**Hand-over: gateleg drop-leaf dining table**

I visited a landlord who furnishes small flats. They want a table that stands against the wall most of the week and opens for guests. Volume is 500 a year.

- **Places:** five with one leaf up, eight with both, at 600 mm of edge each.
- **Room:** open, at least 1.0 m across and within 2.0 x 1.25 m. Closed, no more than 900 mm out from the wall. Height 700 to 760 mm, for chairs with 450 mm seats.
- **Cleaning:** lowered leaves stay 100 mm off the floor.
- **Handling:** one person opens it, lifting a leaf edge with no more than 50 N. A knee must not knock the support away.
- **Loads:** 1,000 N in the middle of the top. 400 N on a raised leaf, 50 mm inside its outer edge, without tipping. A 200 N sideways kick at any foot.
- **Duty:** opened and closed daily for ten years, on lacquered wooden floors that must not be scratched.
- **Climate:** heated winters and damp summers, 30 to 70% humidity.
- **Upkeep:** the top is sanded and refinished between tenants.
- **Delivery:** assembled, carried by two people at 25 kg each, so 50 kg in all.
- **Standard:** EN 12521 for domestic tables.
- **Cost:** works cost of 260 euros at most, fittings included.

We are a small furniture works with a spray shop, veneer press, lathes, panel saw, CNC router, moulder and upholstery bench. We buy softwood, hardwood and sheet materials. Outside firms supply bent tube, castings, plastic mouldings, glass and stock ironmongery.

## Design

**Eight places and a leaf that clears the floor**

Eight places need 4.8 m of edge, and the floor clearance limits the leaves. The old pattern has a narrow centre and long leaves. At the full 760 mm height a leaf can reach about 615 mm below its hinge. A 300 mm centre with half-round leaves of that length, 1,250 mm wide, gives about 2 x 300 + 2 x π x 620 = 4,500 mm, which is seven places.

So I make the centre wide: 700 x 1,100 mm, with leaves projecting 550 mm, at a height of 720 mm. Rectangular leaves are simpler to cut, but even at the 1.0 m minimum width one weighs 108 N in 40 mm pine and takes 54 N to lift at its edge. I round them, with a 600 mm radius at the tip and 450 mm at the flanks. Each then weighs 9.8 kg (96 N), has its centre of mass 236 mm from the hinge pins, and lifts with 96 x 236 / 551, about 42 N with its fittings.

The top must stand sanding, so veneered board is out. Pine at 500 kg/m³ puts 35 kg into the three panels. In oak at 700 kg/m³ they would weigh 49 kg alone, and oak works against the cost aim. Thickness is 40 mm: hinge screws enter 32 mm and leave 8 mm above them for sanding. Another 5 mm would add 4.4 kg and break the carrying limit.

**A seam that lets the leaf rise**

A rule joint hides the seam but needs matched profiles and hinges let into the wood. I use a square seam of 1.5 mm, with stock back-flap hinges on the underside and their pins 5 mm below it. The leaf can then rise about 2 degrees above level before the edges meet, and I use that movement to release the gate.

Lowered, the leaf's weight lies 25 mm outside the pins, so it would swing inwards. A rubber buffer rests on the folded gate post with 96 x 25 / 335, about 7 N.

**The gate and its catch**

One gate supports each leaf. A post on wooden pivots would have to fit between apron and stretcher, with only 229 mm between bearings. I put the post outside the frame on steel hinges 285 mm apart. The gate is 450 mm wide and opens 72 degrees. At 90 degrees its leg would stand 146 mm off the leaf's centre line; at 72 it stands 14 mm off. The two gates are identical, one turned half round.

The leg carries the leaf 367 mm from the pins. With 400 N at 501 mm, it takes 400 x 501 / 367 = 546 N, plus 62 N of leaf weight: about 600 N.

A beech catch under the leaf has a ramp, a 3 mm lip, a seat and a stop. The leg slides under the ramp, meets the stop and sits behind the lip. The lip clears when the leaf is lifted half a degree.

If the gate's foot stands over a dip, the leaf's load pulls on the upper hinge. That one is 60 mm long with five screws per flap; the lower is 38 mm with three. The outer screws in the post also pass through the rail tenons and pin them. A kick bends and twists those tenons, so they are 20.8 mm thick, against 11.8 mm in the fixed frame. Both gate rails are 80 mm high, as with a lower one of 42 mm, like the stretchers, a joint may crack at only 1.3 times the kick. The lower rail's underside is level with the stretcher's, so the stop on the hanging leaf passes 7 mm below it. The upper rail is set down to pass 15 mm under the middle leaf hinge.

**A frame that leaves room for feet**

Legs are 42 x 52 mm. Stretchers at both ends would be in the way of diners' feet, so I use an H: two side stretchers, which also carry the lower gate hinges, and one cross stretcher, all 30 x 42 mm. Aprons are 30 x 90 mm. If the whole 1,000 N stood on the middle of one end apron, the bending moment would be 129 N·m, giving 3.6 MPa at its slotted section. That is low for pine.

**Letting the top swell**

From 30 to 70% humidity pine gains about 7 points of moisture, and across its grain it swells by up to 0.3% a point. So I allow the centre top 2.1%, or about 15 mm. Glue or fixed screws would split it. Ten beech buttons pull it down instead, their tongues in apron slots. The middle button at each end fits closely and centres the top; the others allow at least 4 mm either way. The top must be fitted near the middle of that moisture range, as from the dry end the side buttons would need 5.1 mm and have 5. They then need about 2.5 mm, as none is screwed to the top more than 242 mm from its middle. Grain runs along the seams in all three panels, so the hinges are not strained.

**Making 500 a year**

This volume pays for jigs and router programs, not special tools. Frame timber is moulded on four sides in few sections, with the edges rounded in the same pass. Panels are glued from staves, sanded, then drilled, cut and rounded on the router. Mortises have rounded ends to suit the cutter, and tenons are rounded to match. Their shoulders cover a 2 mm chamfer at each mortise mouth. Catches and buttons are cut from 25 mm beech strip, with steps open at both sides. The pine is sprayed with clear lacquer, glue faces masked and both panel faces coated alike. Hinges, screws, buffers and nylon glides are bought.

**Order of assembly**

1. Glue the two side frames. The stretcher's longer tenon enters the left-hand leg, so it fits one way only. Fit glides and fixed gate hinge flaps.
2. Join the side frames with the end aprons and cross stretcher.
3. Glue the gates flat, each with the rail that has three holes in its tenon at the top. The other has two and would leave an upper hinge screw without a pilot hole. Fit glides and flaps, mesh the knuckles and drive the pins.
4. Lay the top face down and button the frame to it.
5. Fit catches and buffers to the leaves, set the seams with spacers, and screw on the leaf hinges.

**Against the customer's list**

- **Places:** met. Eight at 614 mm each; five at 631 mm.
- **Room:** met. 1,803 x 1,100 mm open, 792 mm closed, 720 mm high.
- **Floor clearance:** met, 124 mm.
- **Lifting force:** met by calculation, 42 N.
- **Knee knock:** the lip holds the leg; to be tested.
- **1,000 N on the top:** apron stress is low; the whole table is to be tested.
- **Tipping:** met by calculation. The table weighs 478 N, so with both leaves up the load and weight act together 400 x 852 / 878 = 388 mm from the middle. With the other leaf down and its gate folded it is about 420 mm. The gate foot is at 710 mm. With the load moved round the rim towards a corner, the two still act inside the line from that foot to the frame leg.
- **200 N kick:** to be tested. With its head held by the catch, a gate kicked at the foot is twisted with 200 x 0.675 = 135 N·m. I estimate that each rail takes 37.5 N·m of this as twist. The other 60 N·m pushes the rails opposite ways, 256 mm apart, and bends each tenon with 40 N·m. That makes 4.3 MPa in shear and 7.6 MPa in bending. If pine fails at 7 to 10 MPa in shear and 40 to 60 MPa in bending, a gate joint may crack at 310 to 450 N. With a lower rail of 42 mm it would be 260 to 370 N, at worst 1.3 times the kick. At worst it is 1.5 times, still a thin margin for pine when a cracked joint can drop a laid leaf, so a gate must stand the kick on test before release.
- **Ten years' use, unscratched floors:** steel pins and nylon glides serve these; to be tested.
- **Humidity:** by calculation the buttons take the 15 mm allowed; whether 30 to 70% moves the top further is to be tested.
- **Refinishing:** met, with 8 mm above the hinge screws.
- **Mass:** 48.7 kg by calculation, which is inside the limit but must be checked on the scales. Pine 3% denser would take it over 50 kg, and pine varies by more than that, so the limit is not secured until the staves are sorted by weight.
- **EN 12521:** edges are rounded for it; to be tested.
- **Cost:** not costed, so the 260 euros are not shown; timber, fittings and hours must be priced before release. Pine, stock hinges, shared sections and no special tools serve it.

Some weak spots remain. With a gate foot over a dip and the leaf fully loaded, I estimate 380 N on the worst frame screw, against a working load of about 400 N. Two estimates 5% apart prove nothing, so the upper hinge must hold this load on trial, or be bolted through the apron. Thigh room above the chair seats is 140 mm under the aprons and 125 mm under an open gate's upper rail. Many adults need more, so the landlord must be asked; frame and top can go up 40 mm within his 760 mm, for about 0.35 kg in longer legs and posts. The open seam will collect crumbs. The table must be carried by its centre top, because lifting by the leaves levers the seams shut.

design.py (build123d, millimetres) builds the pieces and their assembly, and ends with product, the parts list, where each made piece names the folder of its shop programs. Its other words: bodies: what moves as one, the first standing still; joins: how the copies of a body hold; joints: a tree, each at 0 in the pose drawn; stops: copies that meet at the end of a range; order: each copy with the way it comes from, and how far; show: about six seconds of the product at work; carries: the load of its use; yearly: how many are made in a year; spec: the ratings, loads, sizes and flows of such a product.

FILE: design.py
"""Pine gateleg table: a centre top on a four-legged frame, two drop leaves and two swing-out gates."""

from math import degrees

from build123d import *


# Top: three panels of edge-glued staves, grain along the seams
HEIGHT = 720
TOP_X, TOP_Y, TOP_T = 700, 1100, 40
STAVE_W = 50  # a glued-up panel is one solid without its glue lines
LEAF_X, TIP_R, FLANK_R = 550, 600, 450
SEAM, TOP_EDGE_R, TOP_CORNER_R = 1.5, 4, 5
UNDERSIDE, TIP_X = HEIGHT - TOP_T, TOP_X / 2 + SEAM + LEAF_X

# Frame
FRAME_X, FRAME_Y = 600, 770
LEG_W, LEG_T, LEG_R, FOOT_CHAMFER = 52, 42, 4, 3
RAIL_T, RAIL_H, RAIL_R = 30, 42, 3
APRON_H, STRETCHER_Z, GLIDE_H = 90, 340, 4
GLIDE_D, GLIDE_EDGE_R, GLIDE_WEAR = 20, 2, 1  # the screw's head stays off the floor
GLIDE_SCREW_D, GLIDE_SCREW, GLIDE_HOLE_D, GLIDE_PILOT_D = 4, 25, 4.5, 2.5
LEG_L, APRON_Z = UNDERSIDE - GLIDE_H, UNDERSIDE - APRON_H / 2
SIDE_X, END_Y = (FRAME_X - LEG_T) / 2, (FRAME_Y - LEG_T) / 2  # all four aprons are set back alike
END_SPAN, SIDE_SPAN, CROSS_SPAN = FRAME_X - 2 * LEG_T, FRAME_Y - 2 * LEG_W, 2 * SIDE_X - RAIL_T

# Blind mortises and tenons: a tenon's rounded edges bear on the mortise's ends, and a chamfered mouth leads it in
MORTISE_W, MORTISE_DEPTH, CROSS_DEPTH, MOUTH_CHAMFER = 12, 30, 22, 2
RAIL_MORTISE_L, APRON_MORTISE_L, GATE_MORTISE_L = 36, 66, 74
GATE_MORTISE_W, GATE_LEG_DEPTH = 21, 40  # a kick at the foot bends and twists the gate's tenons
GLUE_FIT, GLUE_ROOM, ROOT_R = 0.2, 1, 2  # the fillet at a tenon's root lies in the chamfer
TENON_OUT, TENON_DROP = 2, 6  # tenons in the fixed legs sit outward, the aprons' also low: one way lines up
SIDE_TENON_L = 26  # the side apron's stops short of the end apron's
LEFT_LEG_DEPTH = 35  # the side stretcher's tenon is longer at the hinge's end, so it fits one way only
TENON_T, GATE_TENON_T, TENON_R = MORTISE_W - GLUE_FIT, GATE_MORTISE_W - GLUE_FIT, (MORTISE_W - GLUE_FIT) / 2
TENON_L, CROSS_TENON_L = MORTISE_DEPTH - GLUE_ROOM, CROSS_DEPTH - GLUE_ROOM
RAIL_TENON_H, APRON_TENON_H = RAIL_MORTISE_L - GLUE_FIT, APRON_MORTISE_L - GLUE_FIT
GATE_TENON_H = GATE_MORTISE_L - GLUE_FIT

# Wood screws with 90 degree countersunk heads
SCREW_D, FRAME_SCREW, HINGE_SCREW, BUTTON_SCREW, STOP_SCREW = 5, 30, 35, 45, 60
HEAD_RATIO, POINT_RATIO = 2, 1.2  # in diameters
PILOT_D, PILOT_DEPTH, FRAME_PILOT_DEPTH, CLEAR_D, SINK_D, SINK_ANGLE = 3.3, 32, 27, 5.5, 11, 90
HEAD_SUNK = (SINK_D - HEAD_RATIO * SCREW_D) / 2

# Bought back-flap hinges, heavy pattern: width when open, length, and holes from the pin and along it
HINGE_W, FLAP_T, KNUCKLE_D, KNUCKLES, PIN_D, HINGE_PLAY = 100, 3, 10, 5, 4, 0.2
LEAF_HINGE_L, LEAF_HINGE_HOLES, LEAF_HINGE_PITCH = 50, [(20, -15), (20, 15), (40, 0)], 450
# On the gates, the row by the pin takes the pull, and the outer row pins the rails' tenons in the post
GATE_HINGE_L, GATE_HINGE_HOLES = 38, [(15, -9), (15, 9), (37, 0)]
UPPER_HINGE_L, UPPER_HINGE_HOLES = 60, [(15, -20), (15, 0), (15, 20), (37, -10), (37, 10)]
PIN_HEAD_D, PIN_HEAD_H = 8, 2  # their pins knock out, so each flap is screwed on at the bench
LEAF_DROP, LEAF_LIFT, LEAF_RISE = 90, 1, 2  # degrees: it hangs, it frees the gate, it shuts the seam
BUFFER_D, BUFFER_TIP_D, BUFFER_H = 20, 16.8, 9.5  # the hanging leaf leans on the gate post through it
LEAF_PIN = Vector((TOP_X + SEAM) / 2, 0, UNDERSIDE - KNUCKLE_D / 2)

# Buttons: the heel bears on the top, the tongue on the slot's roof, and the screw pulls between them
STRIP_W, BUTTON_H = 25, 20  # buttons and catches are ripped from one beech board
BUTTON_L, BUTTON_HEEL, BUTTON_RELIEF, TONGUE_L, TONGUE_T = 34, 8, 1, 13, 10
SLOT_DEPTH, SLOT_L, CENTRING_SLOT_L = 13, 46, 37
SWELL_GAP, END_GAP = 5, 1  # from a button's shoulder to the side or end apron
END_BUTTON_PITCH, SIDE_BUTTON_PITCH = 190, 440
SLOT_Z = APRON_H / 2 - (BUTTON_H - TONGUE_T) - MORTISE_W / 2
END_SLOTS = [(-END_BUTTON_PITCH, SLOT_L), (0, CENTRING_SLOT_L), (END_BUTTON_PITCH, SLOT_L)]
SIDE_SLOTS = [(-SIDE_BUTTON_PITCH / 2, SLOT_L), (SIDE_BUTTON_PITCH / 2, SLOT_L)]

# Gate catch: the leg runs under the ramp to the stop, and the leaf's weight keeps it behind the lip
RAMP_L, LIP_L, SEAT_L, STOP_L = 30, 24, LEG_T + 3, 30
RAMP_H, LIP_H, SEAT_H, STOP_H = 2, 7, 4, 30  # the stop outreaches the leaf's whole lift
HEAD_BEVEL_W, HEAD_BEVEL_H = 12, 3  # leads the gate leg's head onto the ramp
CATCH_HOLES = [(-(SEAT_L + LIP_L) / 2, 0, LIP_H), ((SEAT_L + LIP_L) / 2, 0, STOP_H)]
RAMP_X = -SEAT_L / 2 - LIP_L - RAMP_L

# Gates
GATE_W, GATE_Y, GATE_OPEN = 450, 120, 72
GATE_END = GATE_OPEN + degrees(KNUCKLE_D / GATE_W)  # folded right in, its leg meets the side stretcher
GATE_RAIL_H, GATE_HORN = 80, 21  # the top rail is set down to pass the leaf hinge and leave wood above it
UPPER_HINGE_Z = 625  # low on the apron, which keeps its screws away from the post's end
GATE_PIN = Vector(SIDE_X + (RAIL_T + KNUCKLE_D) / 2, GATE_Y, 0)
GATE_L, GATE_SPAN = LEG_L - SEAT_H, GATE_W - 2 * LEG_W
TOP_RAIL_Z = UNDERSIDE - SEAT_H - GATE_HORN - GATE_RAIL_H / 2
LOW_RAIL_Z = STRETCHER_Z + (GATE_RAIL_H - RAIL_H) / 2  # level with the stretcher below, where the hanging leaf's stop passes
GATE_HINGES_Z = [STRETCHER_Z, UPPER_HINGE_Z]

# Mortises in the uprights' edges: height above the foot, length and depth; the fixed legs' by their hand
END_MORTISE_X, APRON_MORTISE_Z = (LEG_T - LEG_W) / 2 - TENON_OUT, APRON_Z - TENON_DROP - GLIDE_H
LOW_MORTISE, HIGH_MORTISE = (LOW_RAIL_Z - GLIDE_H, GATE_MORTISE_L), (TOP_RAIL_Z - GLIDE_H, GATE_MORTISE_L)
LEG_MORTISES = {hand: [(STRETCHER_Z - GLIDE_H, RAIL_MORTISE_L, depth), (APRON_MORTISE_Z, APRON_MORTISE_L, MORTISE_DEPTH)]
                for hand, depth in ((1, MORTISE_DEPTH), (-1, LEFT_LEG_DEPTH))}
POST_MORTISES = [(*LOW_MORTISE, MORTISE_DEPTH), (*HIGH_MORTISE, MORTISE_DEPTH)]
GATE_LEG_MORTISES = [(*LOW_MORTISE, GATE_LEG_DEPTH), (*HIGH_MORTISE, GATE_LEG_DEPTH)]

# Loads in newtons, and how far inside a leaf's tip its load may stand
TOP_LOAD, LEAF_LOAD, LOAD_INSET = 1000, 400, 50

# Places on the right half; the left half is the same, turned half round
HALF_TURN, FACE_DOWN = Rot(0, 0, 180), Rot(180, 0, 0)
TOP, LEAF = Pos(0, 0, UNDERSIDE), Pos(TOP_X / 2 + SEAM, 0, UNDERSIDE)
SIDE, END = Pos(SIDE_X, 0) * Rot(0, 0, 90), Pos(0, -END_Y)
SWING = Pos(GATE_PIN) * Rot(0, 0, GATE_OPEN - 90)
GATE = SWING * Pos(GATE_W / 2, (KNUCKLE_D + LEG_T) / 2)
FRONT_LEG = SIDE * Pos(-(SIDE_SPAN + LEG_W) / 2, 0, GLIDE_H)
BACK_LEG = SIDE * Pos((SIDE_SPAN + LEG_W) / 2, 0, GLIDE_H) * HALF_TURN
POST = GATE * Pos(-(GATE_SPAN + LEG_W) / 2, 0, GLIDE_H)
GATE_LEG = GATE * Pos((GATE_SPAN + LEG_W) / 2, 0, GLIDE_H) * HALF_TURN
LEG_GLIDES = [FRONT_LEG * FACE_DOWN, BACK_LEG * FACE_DOWN]
GATE_GLIDES = [POST * FACE_DOWN, GATE_LEG * FACE_DOWN]
CATCH = GATE * Pos((GATE_W - STRIP_W) / 2 - LEG_R, (LEG_T - SEAT_L) / 2, UNDERSIDE) * Rot(0, 0, 90) * FACE_DOWN
BUFFER = Pos(LEAF_PIN.X + LEAF_PIN.Z - STRETCHER_Z, GATE_Y - LEG_W / 2, UNDERSIDE)
LEAF_FLAPS = [Pos(LEAF_PIN) * Pos(0, k * LEAF_HINGE_PITCH) * FACE_DOWN for k in (-1, 0, 1)]
TOP_FLAPS = [flap * HALF_TURN for flap in LEAF_FLAPS]
FRAME_FLAPS = [Pos(GATE_PIN) * Pos(0, 0, z) * Rot(0, 0, -90) * Rot(-90, 0, 0) for z in GATE_HINGES_Z]
POST_FLAPS = [SWING * Pos(0, 0, z) * Rot(90, 0, 0) for z in GATE_HINGES_Z]
BUTTONS = [apron * Pos(x, RAIL_T / 2 + gap + BUTTON_L / 2, UNDERSIDE) * Rot(0, 0, -90) * FACE_DOWN
           for apron, slots, gap in ((END, END_SLOTS, END_GAP), (SIDE, SIDE_SLOTS, SWELL_GAP)) for x, _ in slots]


def both(*places):
    """The places on the right half, then their twins on the left."""
    return [*places, *(HALF_TURN * place for place in places)]


def twins(piece, *places):
    return [place * piece for place in both(*places)]


def flap_screws(flaps, holes):
    return [flap * Pos(x, y, FLAP_T - KNUCKLE_D / 2) for flap in flaps for x, y in holes]


def within(place, screws):
    """The screws' positions as seen from the piece that they go into."""
    return [(place.inverse() * screw).position for screw in screws]


def tenon_pilots(holes, z):
    """Where a gate hinge's outer screws pass through a rail's tenon, whichever edge is up."""
    return sorted({(x - GATE_W / 2, -GATE_TENON_T / 2, up * (z + y)) for x, y in holes for up in (1, -1) if x > LEG_W - TENON_L})


TOP_SCREWS, LEAF_SCREWS = flap_screws(TOP_FLAPS, LEAF_HINGE_HOLES), flap_screws(LEAF_FLAPS, LEAF_HINGE_HOLES)
FRAME_SCREWS = flap_screws(FRAME_FLAPS[:1], GATE_HINGE_HOLES) + flap_screws(FRAME_FLAPS[1:], UPPER_HINGE_HOLES)
POST_SCREWS = flap_screws(POST_FLAPS[:1], GATE_HINGE_HOLES) + flap_screws(POST_FLAPS[1:], UPPER_HINGE_HOLES)
CATCH_SCREWS = [CATCH * Pos(x, y, z - HEAD_SUNK) for x, y, z in CATCH_HOLES]
BUTTON_SCREWS = [button * Pos(0, 0, BUTTON_H - HEAD_SUNK) for button in BUTTONS]
GLIDE_SCREWS = [glide * Pos(0, 0, GLIDE_H - GLIDE_WEAR) for glide in LEG_GLIDES + GATE_GLIDES]
TOP_PILOTS = [(p.X, p.Y, 0) for p in within(TOP, both(*BUTTON_SCREWS, *TOP_SCREWS))]
LEAF_PILOTS = [(p.X, p.Y, 0) for p in within(LEAF, LEAF_SCREWS + CATCH_SCREWS)]
POST_PILOTS = [(p.X, -LEG_T / 2, p.Z) for p in within(POST, POST_SCREWS)]
APRON_PILOTS = [(GATE_Y - x, -RAIL_T / 2, UPPER_HINGE_Z - APRON_Z + z) for x, z in UPPER_HINGE_HOLES]
STRETCHER_PILOTS = [(GATE_Y - x, -RAIL_T / 2, z) for x, z in GATE_HINGE_HOLES]
GATE_RAIL_PILOTS = tenon_pilots(GATE_HINGE_HOLES, STRETCHER_Z - LOW_RAIL_Z)
TOP_RAIL_PILOTS = tenon_pilots(UPPER_HINGE_HOLES, UPPER_HINGE_Z - TOP_RAIL_Z)


def pilot_holes(points, normal, depth=PILOT_DEPTH, d=PILOT_D):
    with Locations(*[Plane(point, z_dir=normal) for point in points]):
        Hole(d / 2, depth)


def oblong(length, width, radius):
    """The section of a mortise or tenon."""
    if width > 2 * radius:
        RectangleRounded(length, width, radius)
    else:
        SlotOverall(length, width)


def slot(centre, along, normal, length, depth, width=MORTISE_W):
    with BuildSketch(Plane(centre, along, normal)) as mouth:
        oblong(length, width, MORTISE_W / 2)
    extrude(mouth.sketch, -depth, mode=Mode.SUBTRACT)


def mortise(centre, along, normal, length, depth=MORTISE_DEPTH, width=MORTISE_W):
    slot(centre, along, normal, length, depth, width)
    chamfer(edges(Select.LAST).group_by(Axis(centre, normal))[-1], MOUTH_CHAMFER)


def panel(outline, pilots):
    """A panel that is glued up from staves and then shaped as one, its underside at z = 0."""
    with BuildPart() as board:
        extrude(outline, TOP_T)
        fillet(board.edges().filter_by(Plane.XY), TOP_EDGE_R)
        pilot_holes(pilots, (0, 0, -1))
    return board.part


def upright(length, mortises, width, y=0):
    """A leg that stands on the origin, mortised in its +X edge and drilled for a glide."""
    with BuildPart() as leg:
        with BuildSketch():
            Rectangle(LEG_W, LEG_T)
        extrude(amount=length)
        chamfer(leg.edges().group_by(Axis.Z)[0], FOOT_CHAMFER)
        with BuildSketch():
            RectangleRounded(LEG_W, LEG_T, LEG_R)
        extrude(amount=length, mode=Mode.INTERSECT)
        for z, size, depth in mortises:
            mortise((LEG_W / 2, y, z), (0, 0, 1), (1, 0, 0), size, depth, width)
        pilot_holes([(0, 0, 0)], (0, 0, -1), GLIDE_SCREW, GLIDE_PILOT_D)
    return leg.part


def fixed_leg(hand):
    with BuildPart() as leg:
        add(upright(LEG_L, LEG_MORTISES[hand], MORTISE_W, -hand * TENON_OUT))
        mortise((END_MORTISE_X, hand * LEG_T / 2, APRON_MORTISE_Z), (0, 0, 1), (0, hand, 0), APRON_MORTISE_L)
    return leg.part


def rail(span, tenon_l=TENON_L, height=RAIL_H, tenon_h=RAIL_TENON_H, out=0, drop=0, tenon_t=TENON_T, longer=0):
    """A rail along X with a four-shouldered tenon on each end, that at +X so much longer; +Y is its inner face."""
    with BuildPart() as bar:
        with BuildSketch(Plane.YZ):
            RectangleRounded(RAIL_T, height, RAIL_R)
        extrude(amount=span / 2, both=True)
        with BuildSketch(Plane((-span / 2 - tenon_l, -out, -drop), (0, 0, 1), (1, 0, 0))):
            oblong(tenon_h, tenon_t, TENON_R)
        extrude(amount=span + 2 * tenon_l + longer)
        fillet([edge for shoulder in bar.faces() for root in shoulder.inner_wires() for edge in root.edges()], ROOT_R)
    return bar.part


def gate_rail(pilots):
    """Its drilled tenon goes into the post, the longer one into the leg."""
    with BuildPart() as bar:
        add(rail(GATE_SPAN, TENON_L, GATE_RAIL_H, GATE_TENON_H, tenon_t=GATE_TENON_T, longer=GATE_LEG_DEPTH - MORTISE_DEPTH))
        pilot_holes(pilots, (0, -1, 0))
    return bar.part


def apron(span, tenon_l, slots):
    """A deep rail with slots for the buttons."""
    with BuildPart() as bar:
        add(rail(span, tenon_l, APRON_H, APRON_TENON_H, TENON_OUT, TENON_DROP))
        for x, size in slots:
            slot((x, RAIL_T / 2, SLOT_Z), (1, 0, 0), (0, 1, 0), size, SLOT_DEPTH)
    return bar.part


def hinge_half(length, holes, fixed):
    """One flap of a hinge about Y, with the wood on its -Z side; the fixed one has the outer knuckles and grips the pin."""
    pitch = length / KNUCKLES
    with BuildPart() as flap:
        with BuildSketch(Plane.XZ):
            Circle(KNUCKLE_D / 2)
            with Locations((0, -KNUCKLE_D / 2)):
                Rectangle(HINGE_W / 2, FLAP_T, align=Align.MIN)
            Circle((PIN_D if fixed else PIN_D + HINGE_PLAY) / 2, mode=Mode.SUBTRACT)
        extrude(amount=length / 2, both=True)
        with GridLocations(0, 2 * pitch, 1, KNUCKLES // 2 + (0 if fixed else 1)):
            Box(KNUCKLE_D + 2 * HINGE_PLAY, pitch + HINGE_PLAY, KNUCKLE_D, mode=Mode.SUBTRACT)
        with Locations((0, 0, FLAP_T - KNUCKLE_D / 2)), Locations(*holes):
            CounterSinkHole(CLEAR_D / 2, HEAD_RATIO * SCREW_D / 2, counter_sink_angle=SINK_ANGLE)
    return flap.part


def make_centre_top():
    with BuildSketch() as outline:
        RectangleRounded(TOP_X, TOP_Y, TOP_CORNER_R)
    return panel(outline.sketch, TOP_PILOTS)


def make_leaf():
    with BuildSketch() as outline:
        Rectangle(LEAF_X, TOP_Y, align=(Align.MIN, Align.CENTER))
        with Locations((LEAF_X - TIP_R, 0)):
            Circle(TIP_R, mode=Mode.INTERSECT)
        fillet(outline.vertices().group_by(Axis.X)[1], FLANK_R)
        fillet(outline.vertices().group_by(Axis.X)[0], TOP_CORNER_R)
    return panel(outline.sketch, LEAF_PILOTS)


def make_right_hand_leg():
    return fixed_leg(1)


def make_left_hand_leg():
    return fixed_leg(-1)


def make_end_apron():
    return apron(END_SPAN, TENON_L, END_SLOTS)


def make_side_apron():
    with BuildPart() as side:
        add(apron(SIDE_SPAN, SIDE_TENON_L, SIDE_SLOTS))
        pilot_holes(APRON_PILOTS, (0, -1, 0), FRAME_PILOT_DEPTH)
    return side.part


def make_side_stretcher():
    with BuildPart() as stretcher:
        add(rail(SIDE_SPAN, out=TENON_OUT, longer=LEFT_LEG_DEPTH - MORTISE_DEPTH))
        mortise((0, RAIL_T / 2, 0), (1, 0, 0), (0, 1, 0), RAIL_MORTISE_L, CROSS_DEPTH)
        pilot_holes(STRETCHER_PILOTS, (0, -1, 0), FRAME_PILOT_DEPTH)
    return stretcher.part


def make_cross_stretcher():
    return rail(CROSS_SPAN, CROSS_TENON_L)


def make_gate_post():
    with BuildPart() as post:
        add(upright(GATE_L, POST_MORTISES, GATE_MORTISE_W))
        pilot_holes(POST_PILOTS, (0, -1, 0))
    return post.part


def make_gate_leg():
    with BuildPart() as leg:
        add(upright(GATE_L, GATE_LEG_MORTISES, GATE_MORTISE_W))
        with BuildSketch(Plane.YZ), Locations((-LEG_T / 2, GATE_L)):
            Polygon((0, 0), (0, -HEAD_BEVEL_H), (HEAD_BEVEL_W, 0), align=None)
        extrude(amount=LEG_W, both=True, mode=Mode.SUBTRACT)
    return leg.part


def make_gate_rail():
    return gate_rail(GATE_RAIL_PILOTS)


def make_gate_top_rail():
    return gate_rail(TOP_RAIL_PILOTS)


def make_gate_catch():
    lip, stop = -SEAT_L / 2, SEAT_L / 2
    with BuildPart() as catch:
        with BuildSketch(Plane.XZ):
            Polygon((RAMP_X, 0), (stop + STOP_L, 0), (stop + STOP_L, STOP_H), (stop, STOP_H), (stop, SEAT_H),
                    (lip, SEAT_H), (lip, LIP_H), (lip - LIP_L, LIP_H), (RAMP_X, RAMP_H), align=None)
        extrude(amount=STRIP_W / 2, both=True)
        with Locations(*CATCH_HOLES):
            CounterSinkHole(CLEAR_D / 2, SINK_D / 2, counter_sink_angle=SINK_ANGLE)
    return catch.part


def make_button():
    back, shoulder, roof = -BUTTON_L / 2, BUTTON_L / 2, BUTTON_H - TONGUE_T
    heel, tip = back + BUTTON_HEEL, shoulder + TONGUE_L
    with BuildPart() as button:
        with BuildSketch(Plane.XZ):
            Polygon((back, 0), (heel, 0), (heel, BUTTON_RELIEF), (shoulder, BUTTON_RELIEF),
                    (shoulder, roof), (tip, roof), (tip, BUTTON_H), (back, BUTTON_H), align=None)
        extrude(amount=STRIP_W / 2, both=True)
        with Locations((0, 0, BUTTON_H)):
            CounterSinkHole(CLEAR_D / 2, SINK_D / 2, counter_sink_angle=SINK_ANGLE)
    return button.part


def make_glide():
    with BuildPart() as glide:
        with BuildSketch():
            Circle(GLIDE_D / 2)
        extrude(amount=GLIDE_H)
        fillet(glide.edges().sort_by(Axis.Z)[-1], GLIDE_EDGE_R)
        with Locations((0, 0, GLIDE_H)):
            CounterSinkHole(GLIDE_HOLE_D / 2, HEAD_RATIO * GLIDE_SCREW_D / 2 + GLIDE_WEAR, counter_sink_angle=SINK_ANGLE)
    return glide.part


def make_leaf_buffer():
    with BuildPart() as buffer:
        Cone(BUFFER_TIP_D / 2, BUFFER_D / 2, BUFFER_H, align=(Align.CENTER, Align.CENTER, Align.MAX))
    return buffer.part


def make_leaf_hinge(fixed):
    with BuildPart() as flap:
        add(hinge_half(LEAF_HINGE_L, LEAF_HINGE_HOLES, fixed))
        if fixed:
            Cylinder(PIN_D / 2, LEAF_HINGE_L, rotation=(90, 0, 0))
    return flap.part


def make_gate_hinge(fixed):
    return hinge_half(GATE_HINGE_L, GATE_HINGE_HOLES, fixed)


def make_upper_gate_hinge(fixed):
    return hinge_half(UPPER_HINGE_L, UPPER_HINGE_HOLES, fixed)

def make_hinge_pin(length):
    with BuildPart() as pin:
        Cylinder(PIN_D / 2, length)
        with Locations((0, 0, (length + PIN_HEAD_H) / 2)):
            Cylinder(PIN_HEAD_D / 2, PIN_HEAD_H)
    return pin.part


def make_screw(length, d=SCREW_D):
    r, head = d / 2, HEAD_RATIO * d / 2
    with BuildPart() as screw:
        with BuildSketch(Plane.XZ):
            Polygon((0, 0), (0, -length), (r, POINT_RATIO * d - length), (r, r - head), (head, 0), align=None)
        revolve()
    return screw.part


def put(copies, place, way=(0, 0, 1), travel=50):
    """A step of assembly: the copies come in from that way, as seen from the place."""
    return {"put": copies, "from": (place * Pos(way)).position - place.position, "travel": travel}

def half(n, side, turn):
    """Bodies, joins, joints, stops and steps of assembly of the right half (1) or the left (2)."""
    def copies(name, places):
        return [f"{name}-{(n - 1) * len(places) + k + 1}" for k in range(len(places))]

    def parted(name, first, second):
        names = copies(name, first + second)
        return names[:len(first)], names[len(first):]

    leaf, gate = f"{side} leaf", f"{side} gate"
    board, catch, post, gate_leg = f"Leaf-{n}", f"Gate catch-{n}", f"Gate post-{n}", f"Gate leg-{n}"
    legs, side_rails = [f"Right-hand leg-{n}", f"Left-hand leg-{n}"], [f"Side apron-{n}", f"Side stretcher-{n}"]
    gate_rails = [f"Gate rail-{n}", f"Gate top rail-{n}"]
    buffer, catch_screws = f"Leaf buffer-{n}", [f"Catch screw-{n}", f"Stop screw-{n}"]
    top_flaps, leaf_flaps = copies("Leaf hinge", TOP_FLAPS), copies("Leaf hinge flap", LEAF_FLAPS)
    frame_flaps, post_flaps, pins = [[f"Gate hinge{part}-{n}", f"Upper gate hinge{part}-{n}"] for part in ("", " flap", " pin")]
    top_screws, leaf_screws = parted("Leaf hinge screw", TOP_SCREWS, LEAF_SCREWS)
    frame_screws, post_screws = copies("Gate hinge screw", FRAME_SCREWS), copies("Gate post screw", POST_SCREWS)
    end_buttons, side_buttons = parted("Button", END_SLOTS, SIDE_SLOTS)
    leg_glides, gate_glides = parted("Glide", LEG_GLIDES, GATE_GLIDES)
    leg_screws, gate_screws = parted("Glide screw", LEG_GLIDES, GATE_GLIDES)
    leaf_pin, gate_pin = Axis(LEAF_PIN, (0, 1, 0)).located(turn), Axis(GATE_PIN, (0, 0, -1)).located(turn)
    return {
        "bodies": {leaf: [board, buffer, catch, *catch_screws, *leaf_flaps, *leaf_screws],
                   gate: [post, gate_leg, *gate_rails, *gate_glides, *gate_screws, *post_flaps, *post_screws]},
        "joins": [*[[bar, leg, "glue"] for bar in side_rails for leg in legs],
                  *[[bar, leg, "glue"] for bar in gate_rails for leg in (post, gate_leg)],
                  [f"End apron-{n}", legs[0], "glue"], [f"End apron-{3 - n}", legs[1], "glue"],
                  ["Cross stretcher-1", side_rails[1], "glue"], [buffer, board, "glue"]],
        "joints": [
            # only lowering needs the gate folded; the leg holds the leaf level, and down it leans on its buffer
            {"name": leaf, "type": "hinge", "on": "frame", "moves": leaf, "at": leaf_pin.position, "axis": leaf_pin.direction,
             "range": [-LEAF_RISE, LEAF_DROP], "after": {gate: GATE_OPEN}, "holds_by": [catch, gate_leg]},
            # the catch holds the gate open; folded, the floor's friction and the hanging leaf keep it
            {"name": gate, "type": "hinge", "on": "frame", "moves": gate, "at": gate_pin.position, "axis": gate_pin.direction,
             "range": [0, GATE_END], "after": {leaf: -LEAF_LIFT}, "holds_by": [catch, gate_leg]}],
        "stops": [{"joint": gate, "at": 0, "between": [gate_leg, catch]},
                  {"joint": gate, "at": GATE_END, "between": [gate_leg, side_rails[1]]},
                  {"joint": leaf, "at": -LEAF_RISE, "between": [board, "Centre top-1"]},
                  {"joint": leaf, "at": LEAF_DROP, "between": [buffer, post]}],
        "side frame": {"group": f"{side} side", "steps": [
            {"put": legs[:1]}, put(side_rails, turn * SIDE, (1, 0, 0)), put(legs[1:], turn * SIDE, (1, 0, 0)),
            put(leg_glides, FACE_DOWN), put(leg_screws, FACE_DOWN),
            put(frame_flaps, turn * FRAME_FLAPS[0]), put(frame_screws, turn * FRAME_FLAPS[0])]},
        "gate": [
            {"group": gate, "steps": [
                {"put": [post]}, put(gate_rails, turn * GATE, (1, 0, 0)), put([gate_leg], turn * GATE, (1, 0, 0)),
                put(gate_glides, FACE_DOWN), put(gate_screws, FACE_DOWN),
                put(post_flaps, turn * POST_FLAPS[0]), put(post_screws, turn * POST_FLAPS[0])]},
            put([f"@{gate}"], turn * FRAME_FLAPS[0]), put(pins, TOP, travel=90)],
        "buttons": [put(end_buttons, turn * END, (0, 1, 0)), put(side_buttons, turn * SIDE, (0, 1, 0)),
                    put(copies("Button screw", BUTTONS), FACE_DOWN)],
        "leaf": [
            {"group": leaf, "steps": [
                {"put": [board]}, put([catch, buffer], FACE_DOWN), put(catch_screws, FACE_DOWN, travel=70)]},
            put([f"@{leaf}"], TOP), put(top_flaps + leaf_flaps, FACE_DOWN), put(top_screws + leaf_screws, FACE_DOWN)],
    }


if __name__ == "__main__":
    assembly = Compound(children=[
        TOP * make_centre_top(),  # Centre top-1
        *twins(make_leaf(), LEAF),  # Leaf
        *twins(make_right_hand_leg(), FRONT_LEG),  # Right-hand leg
        *twins(make_left_hand_leg(), BACK_LEG),  # Left-hand leg
        *twins(make_end_apron(), END * Pos(0, 0, APRON_Z)),  # End apron
        *twins(make_side_apron(), SIDE * Pos(0, 0, APRON_Z)),  # Side apron
        *twins(make_side_stretcher(), SIDE * Pos(0, 0, STRETCHER_Z)),  # Side stretcher
        Location((0, 0, STRETCHER_Z), (90, 0, 0)) * make_cross_stretcher(),  # Cross stretcher-1
        *twins(make_gate_post(), POST),  # Gate post
        *twins(make_gate_leg(), GATE_LEG),  # Gate leg
        *twins(make_gate_rail(), GATE * Pos(0, 0, LOW_RAIL_Z)),  # Gate rail
        *twins(make_gate_top_rail(), GATE * Pos(0, 0, TOP_RAIL_Z)),  # Gate top rail
        *twins(make_gate_catch(), CATCH),  # Gate catch
        *twins(make_button(), *BUTTONS),  # Button
        *twins(make_glide(), *LEG_GLIDES, *GATE_GLIDES),  # Glide
        *twins(make_leaf_buffer(), BUFFER),  # Leaf buffer
        *twins(make_leaf_hinge(fixed=True), *TOP_FLAPS),  # Leaf hinge
        *twins(make_leaf_hinge(fixed=False), *LEAF_FLAPS),  # Leaf hinge flap
        *twins(make_gate_hinge(fixed=True), FRAME_FLAPS[0]),  # Gate hinge
        *twins(make_gate_hinge(fixed=False), POST_FLAPS[0]),  # Gate hinge flap
        *twins(make_hinge_pin(GATE_HINGE_L), Pos(GATE_PIN) * Pos(0, 0, STRETCHER_Z)),  # Gate hinge pin
        *twins(make_upper_gate_hinge(fixed=True), FRAME_FLAPS[1]),  # Upper gate hinge
        *twins(make_upper_gate_hinge(fixed=False), POST_FLAPS[1]),  # Upper gate hinge flap
        *twins(make_hinge_pin(UPPER_HINGE_L), Pos(GATE_PIN) * Pos(0, 0, UPPER_HINGE_Z)),  # Upper gate hinge pin
        *twins(make_screw(HINGE_SCREW), *TOP_SCREWS, *LEAF_SCREWS),  # Leaf hinge screw
        *twins(make_screw(FRAME_SCREW), *FRAME_SCREWS),  # Gate hinge screw
        *twins(make_screw(HINGE_SCREW), *POST_SCREWS),  # Gate post screw
        *twins(make_screw(HINGE_SCREW), CATCH_SCREWS[0]),  # Catch screw
        *twins(make_screw(STOP_SCREW), CATCH_SCREWS[1]),  # Stop screw
        *twins(make_screw(GLIDE_SCREW, GLIDE_SCREW_D), *GLIDE_SCREWS),  # Glide screw
        *twins(make_screw(BUTTON_SCREW), *BUTTON_SCREWS),  # Button screw
    ])

RIGHT, LEFT = half(1, "right", Pos()), half(2, "left", HALF_TURN)
PINE = {"material": "pine", "finish": "#d08c42 pine"}  # under clear amber lacquer
BEECH = {"material": "beech", "finish": "beech"}
STEEL = {"material": "steel DC01", "finish": "zinc steel"}
LEAF_HINGE = {"bought": f"steel back-flap hinge {LEAF_HINGE_L} x {HINGE_W} x {FLAP_T}", **STEEL}
GATE_HINGE = {"bought": f"steel back-flap hinge {GATE_HINGE_L} x {HINGE_W} x {FLAP_T} with removable pin", **STEEL}
UPPER_HINGE = {"bought": f"steel back-flap hinge {UPPER_HINGE_L} x {HINGE_W} x {FLAP_T} with removable pin", **STEEL}
SCREW = {"bought": f"WOOD {SCREW_D}x{HINGE_SCREW}"}

product = {
    "name": "Pine gateleg drop-leaf dining table",
    "yearly": 500,
    "pieces": {
        "Centre top": {"folder": "centre_top", **PINE},
        "Leaf": {"folder": "leaf", **PINE},
        "Right-hand leg": {"folder": "right_hand_leg", **PINE},
        "Left-hand leg": {"folder": "left_hand_leg", **PINE},
        "End apron": {"folder": "end_apron", **PINE},
        "Side apron": {"folder": "side_apron", **PINE},
        "Side stretcher": {"folder": "side_stretcher", **PINE},
        "Cross stretcher": {"folder": "cross_stretcher", **PINE},
        "Gate post": {"folder": "gate_post", **PINE},
        "Gate leg": {"folder": "gate_leg", **PINE},
        "Gate rail": {"folder": "gate_rail", **PINE},
        "Gate top rail": {"folder": "gate_top_rail", **PINE},
        "Gate catch": {"folder": "gate_catch", **BEECH},
        "Button": {"folder": "button", **BEECH},
        "Leaf hinge": LEAF_HINGE, "Leaf hinge flap": LEAF_HINGE,
        "Gate hinge": GATE_HINGE, "Gate hinge flap": GATE_HINGE, "Gate hinge pin": GATE_HINGE,
        "Upper gate hinge": UPPER_HINGE, "Upper gate hinge flap": UPPER_HINGE, "Upper gate hinge pin": UPPER_HINGE,
        "Leaf hinge screw": SCREW, "Gate post screw": SCREW, "Catch screw": SCREW,
        "Gate hinge screw": {"bought": f"WOOD {SCREW_D}x{FRAME_SCREW}"},
        "Stop screw": {"bought": f"WOOD {SCREW_D}x{STOP_SCREW}"},
        "Button screw": {"bought": f"WOOD {SCREW_D}x{BUTTON_SCREW}"},
        "Glide screw": {"bought": f"WOOD {GLIDE_SCREW_D}x{GLIDE_SCREW}"},
        "Leaf buffer": {"bought": f"FOOT {BUFFER_D}x{BUFFER_H}"},
        "Glide": {"bought": f"furniture glide {GLIDE_D} x {GLIDE_H}", "material": "PA6", "finish": "dark brown plastic"},
    },
    "bodies": {"frame": ["Centre top-1"], **RIGHT["bodies"], **LEFT["bodies"]},
    "joins": RIGHT["joins"] + LEFT["joins"],
    "joints": RIGHT["joints"] + LEFT["joints"],
    "stops": RIGHT["stops"] + LEFT["stops"],
    "order": [
        RIGHT["side frame"], LEFT["side frame"], {"put": ["@right side"]},
        put(["End apron-1", "End apron-2", "Cross stretcher-1"], SIDE, (0, 1, 0)), put(["@left side"], SIDE, (0, 1, 0)),
        *RIGHT["gate"], *LEFT["gate"],
        # from here on the table lies upside down, with spacers in the seams
        put(["Centre top-1"], TOP), *RIGHT["buttons"], *LEFT["buttons"],
        *RIGHT["leaf"], *LEFT["leaf"],
    ],
    "show": [{"move": {f"right {joint}": to, f"left {joint}": to}, "seconds": seconds} for joint, to, seconds in (
        ("leaf", -LEAF_LIFT, 0.3), ("gate", GATE_OPEN, 1.1), ("leaf", LEAF_DROP, 1.2), ("leaf", LEAF_DROP, 0.7),
        ("leaf", -LEAF_LIFT, 1.4), ("gate", 0, 1.3), ("leaf", 0, 0.3))],
    "carries": [{"on": ["Centre top-1"], "newtons": TOP_LOAD},
                {"on": ["Leaf-1"], "newtons": LEAF_LOAD}, {"on": ["Leaf-2"], "newtons": LEAF_LOAD}],
    "spec": {"size": [2 * TIP_X, TOP_Y, HEIGHT], "grams": 48700,
             "loads": [{"on": "Leaf-1", "newtons": LEAF_LOAD, "way": [0, 0, -1], "at": [TIP_X - LOAD_INSET, 0, HEIGHT]}]},
}
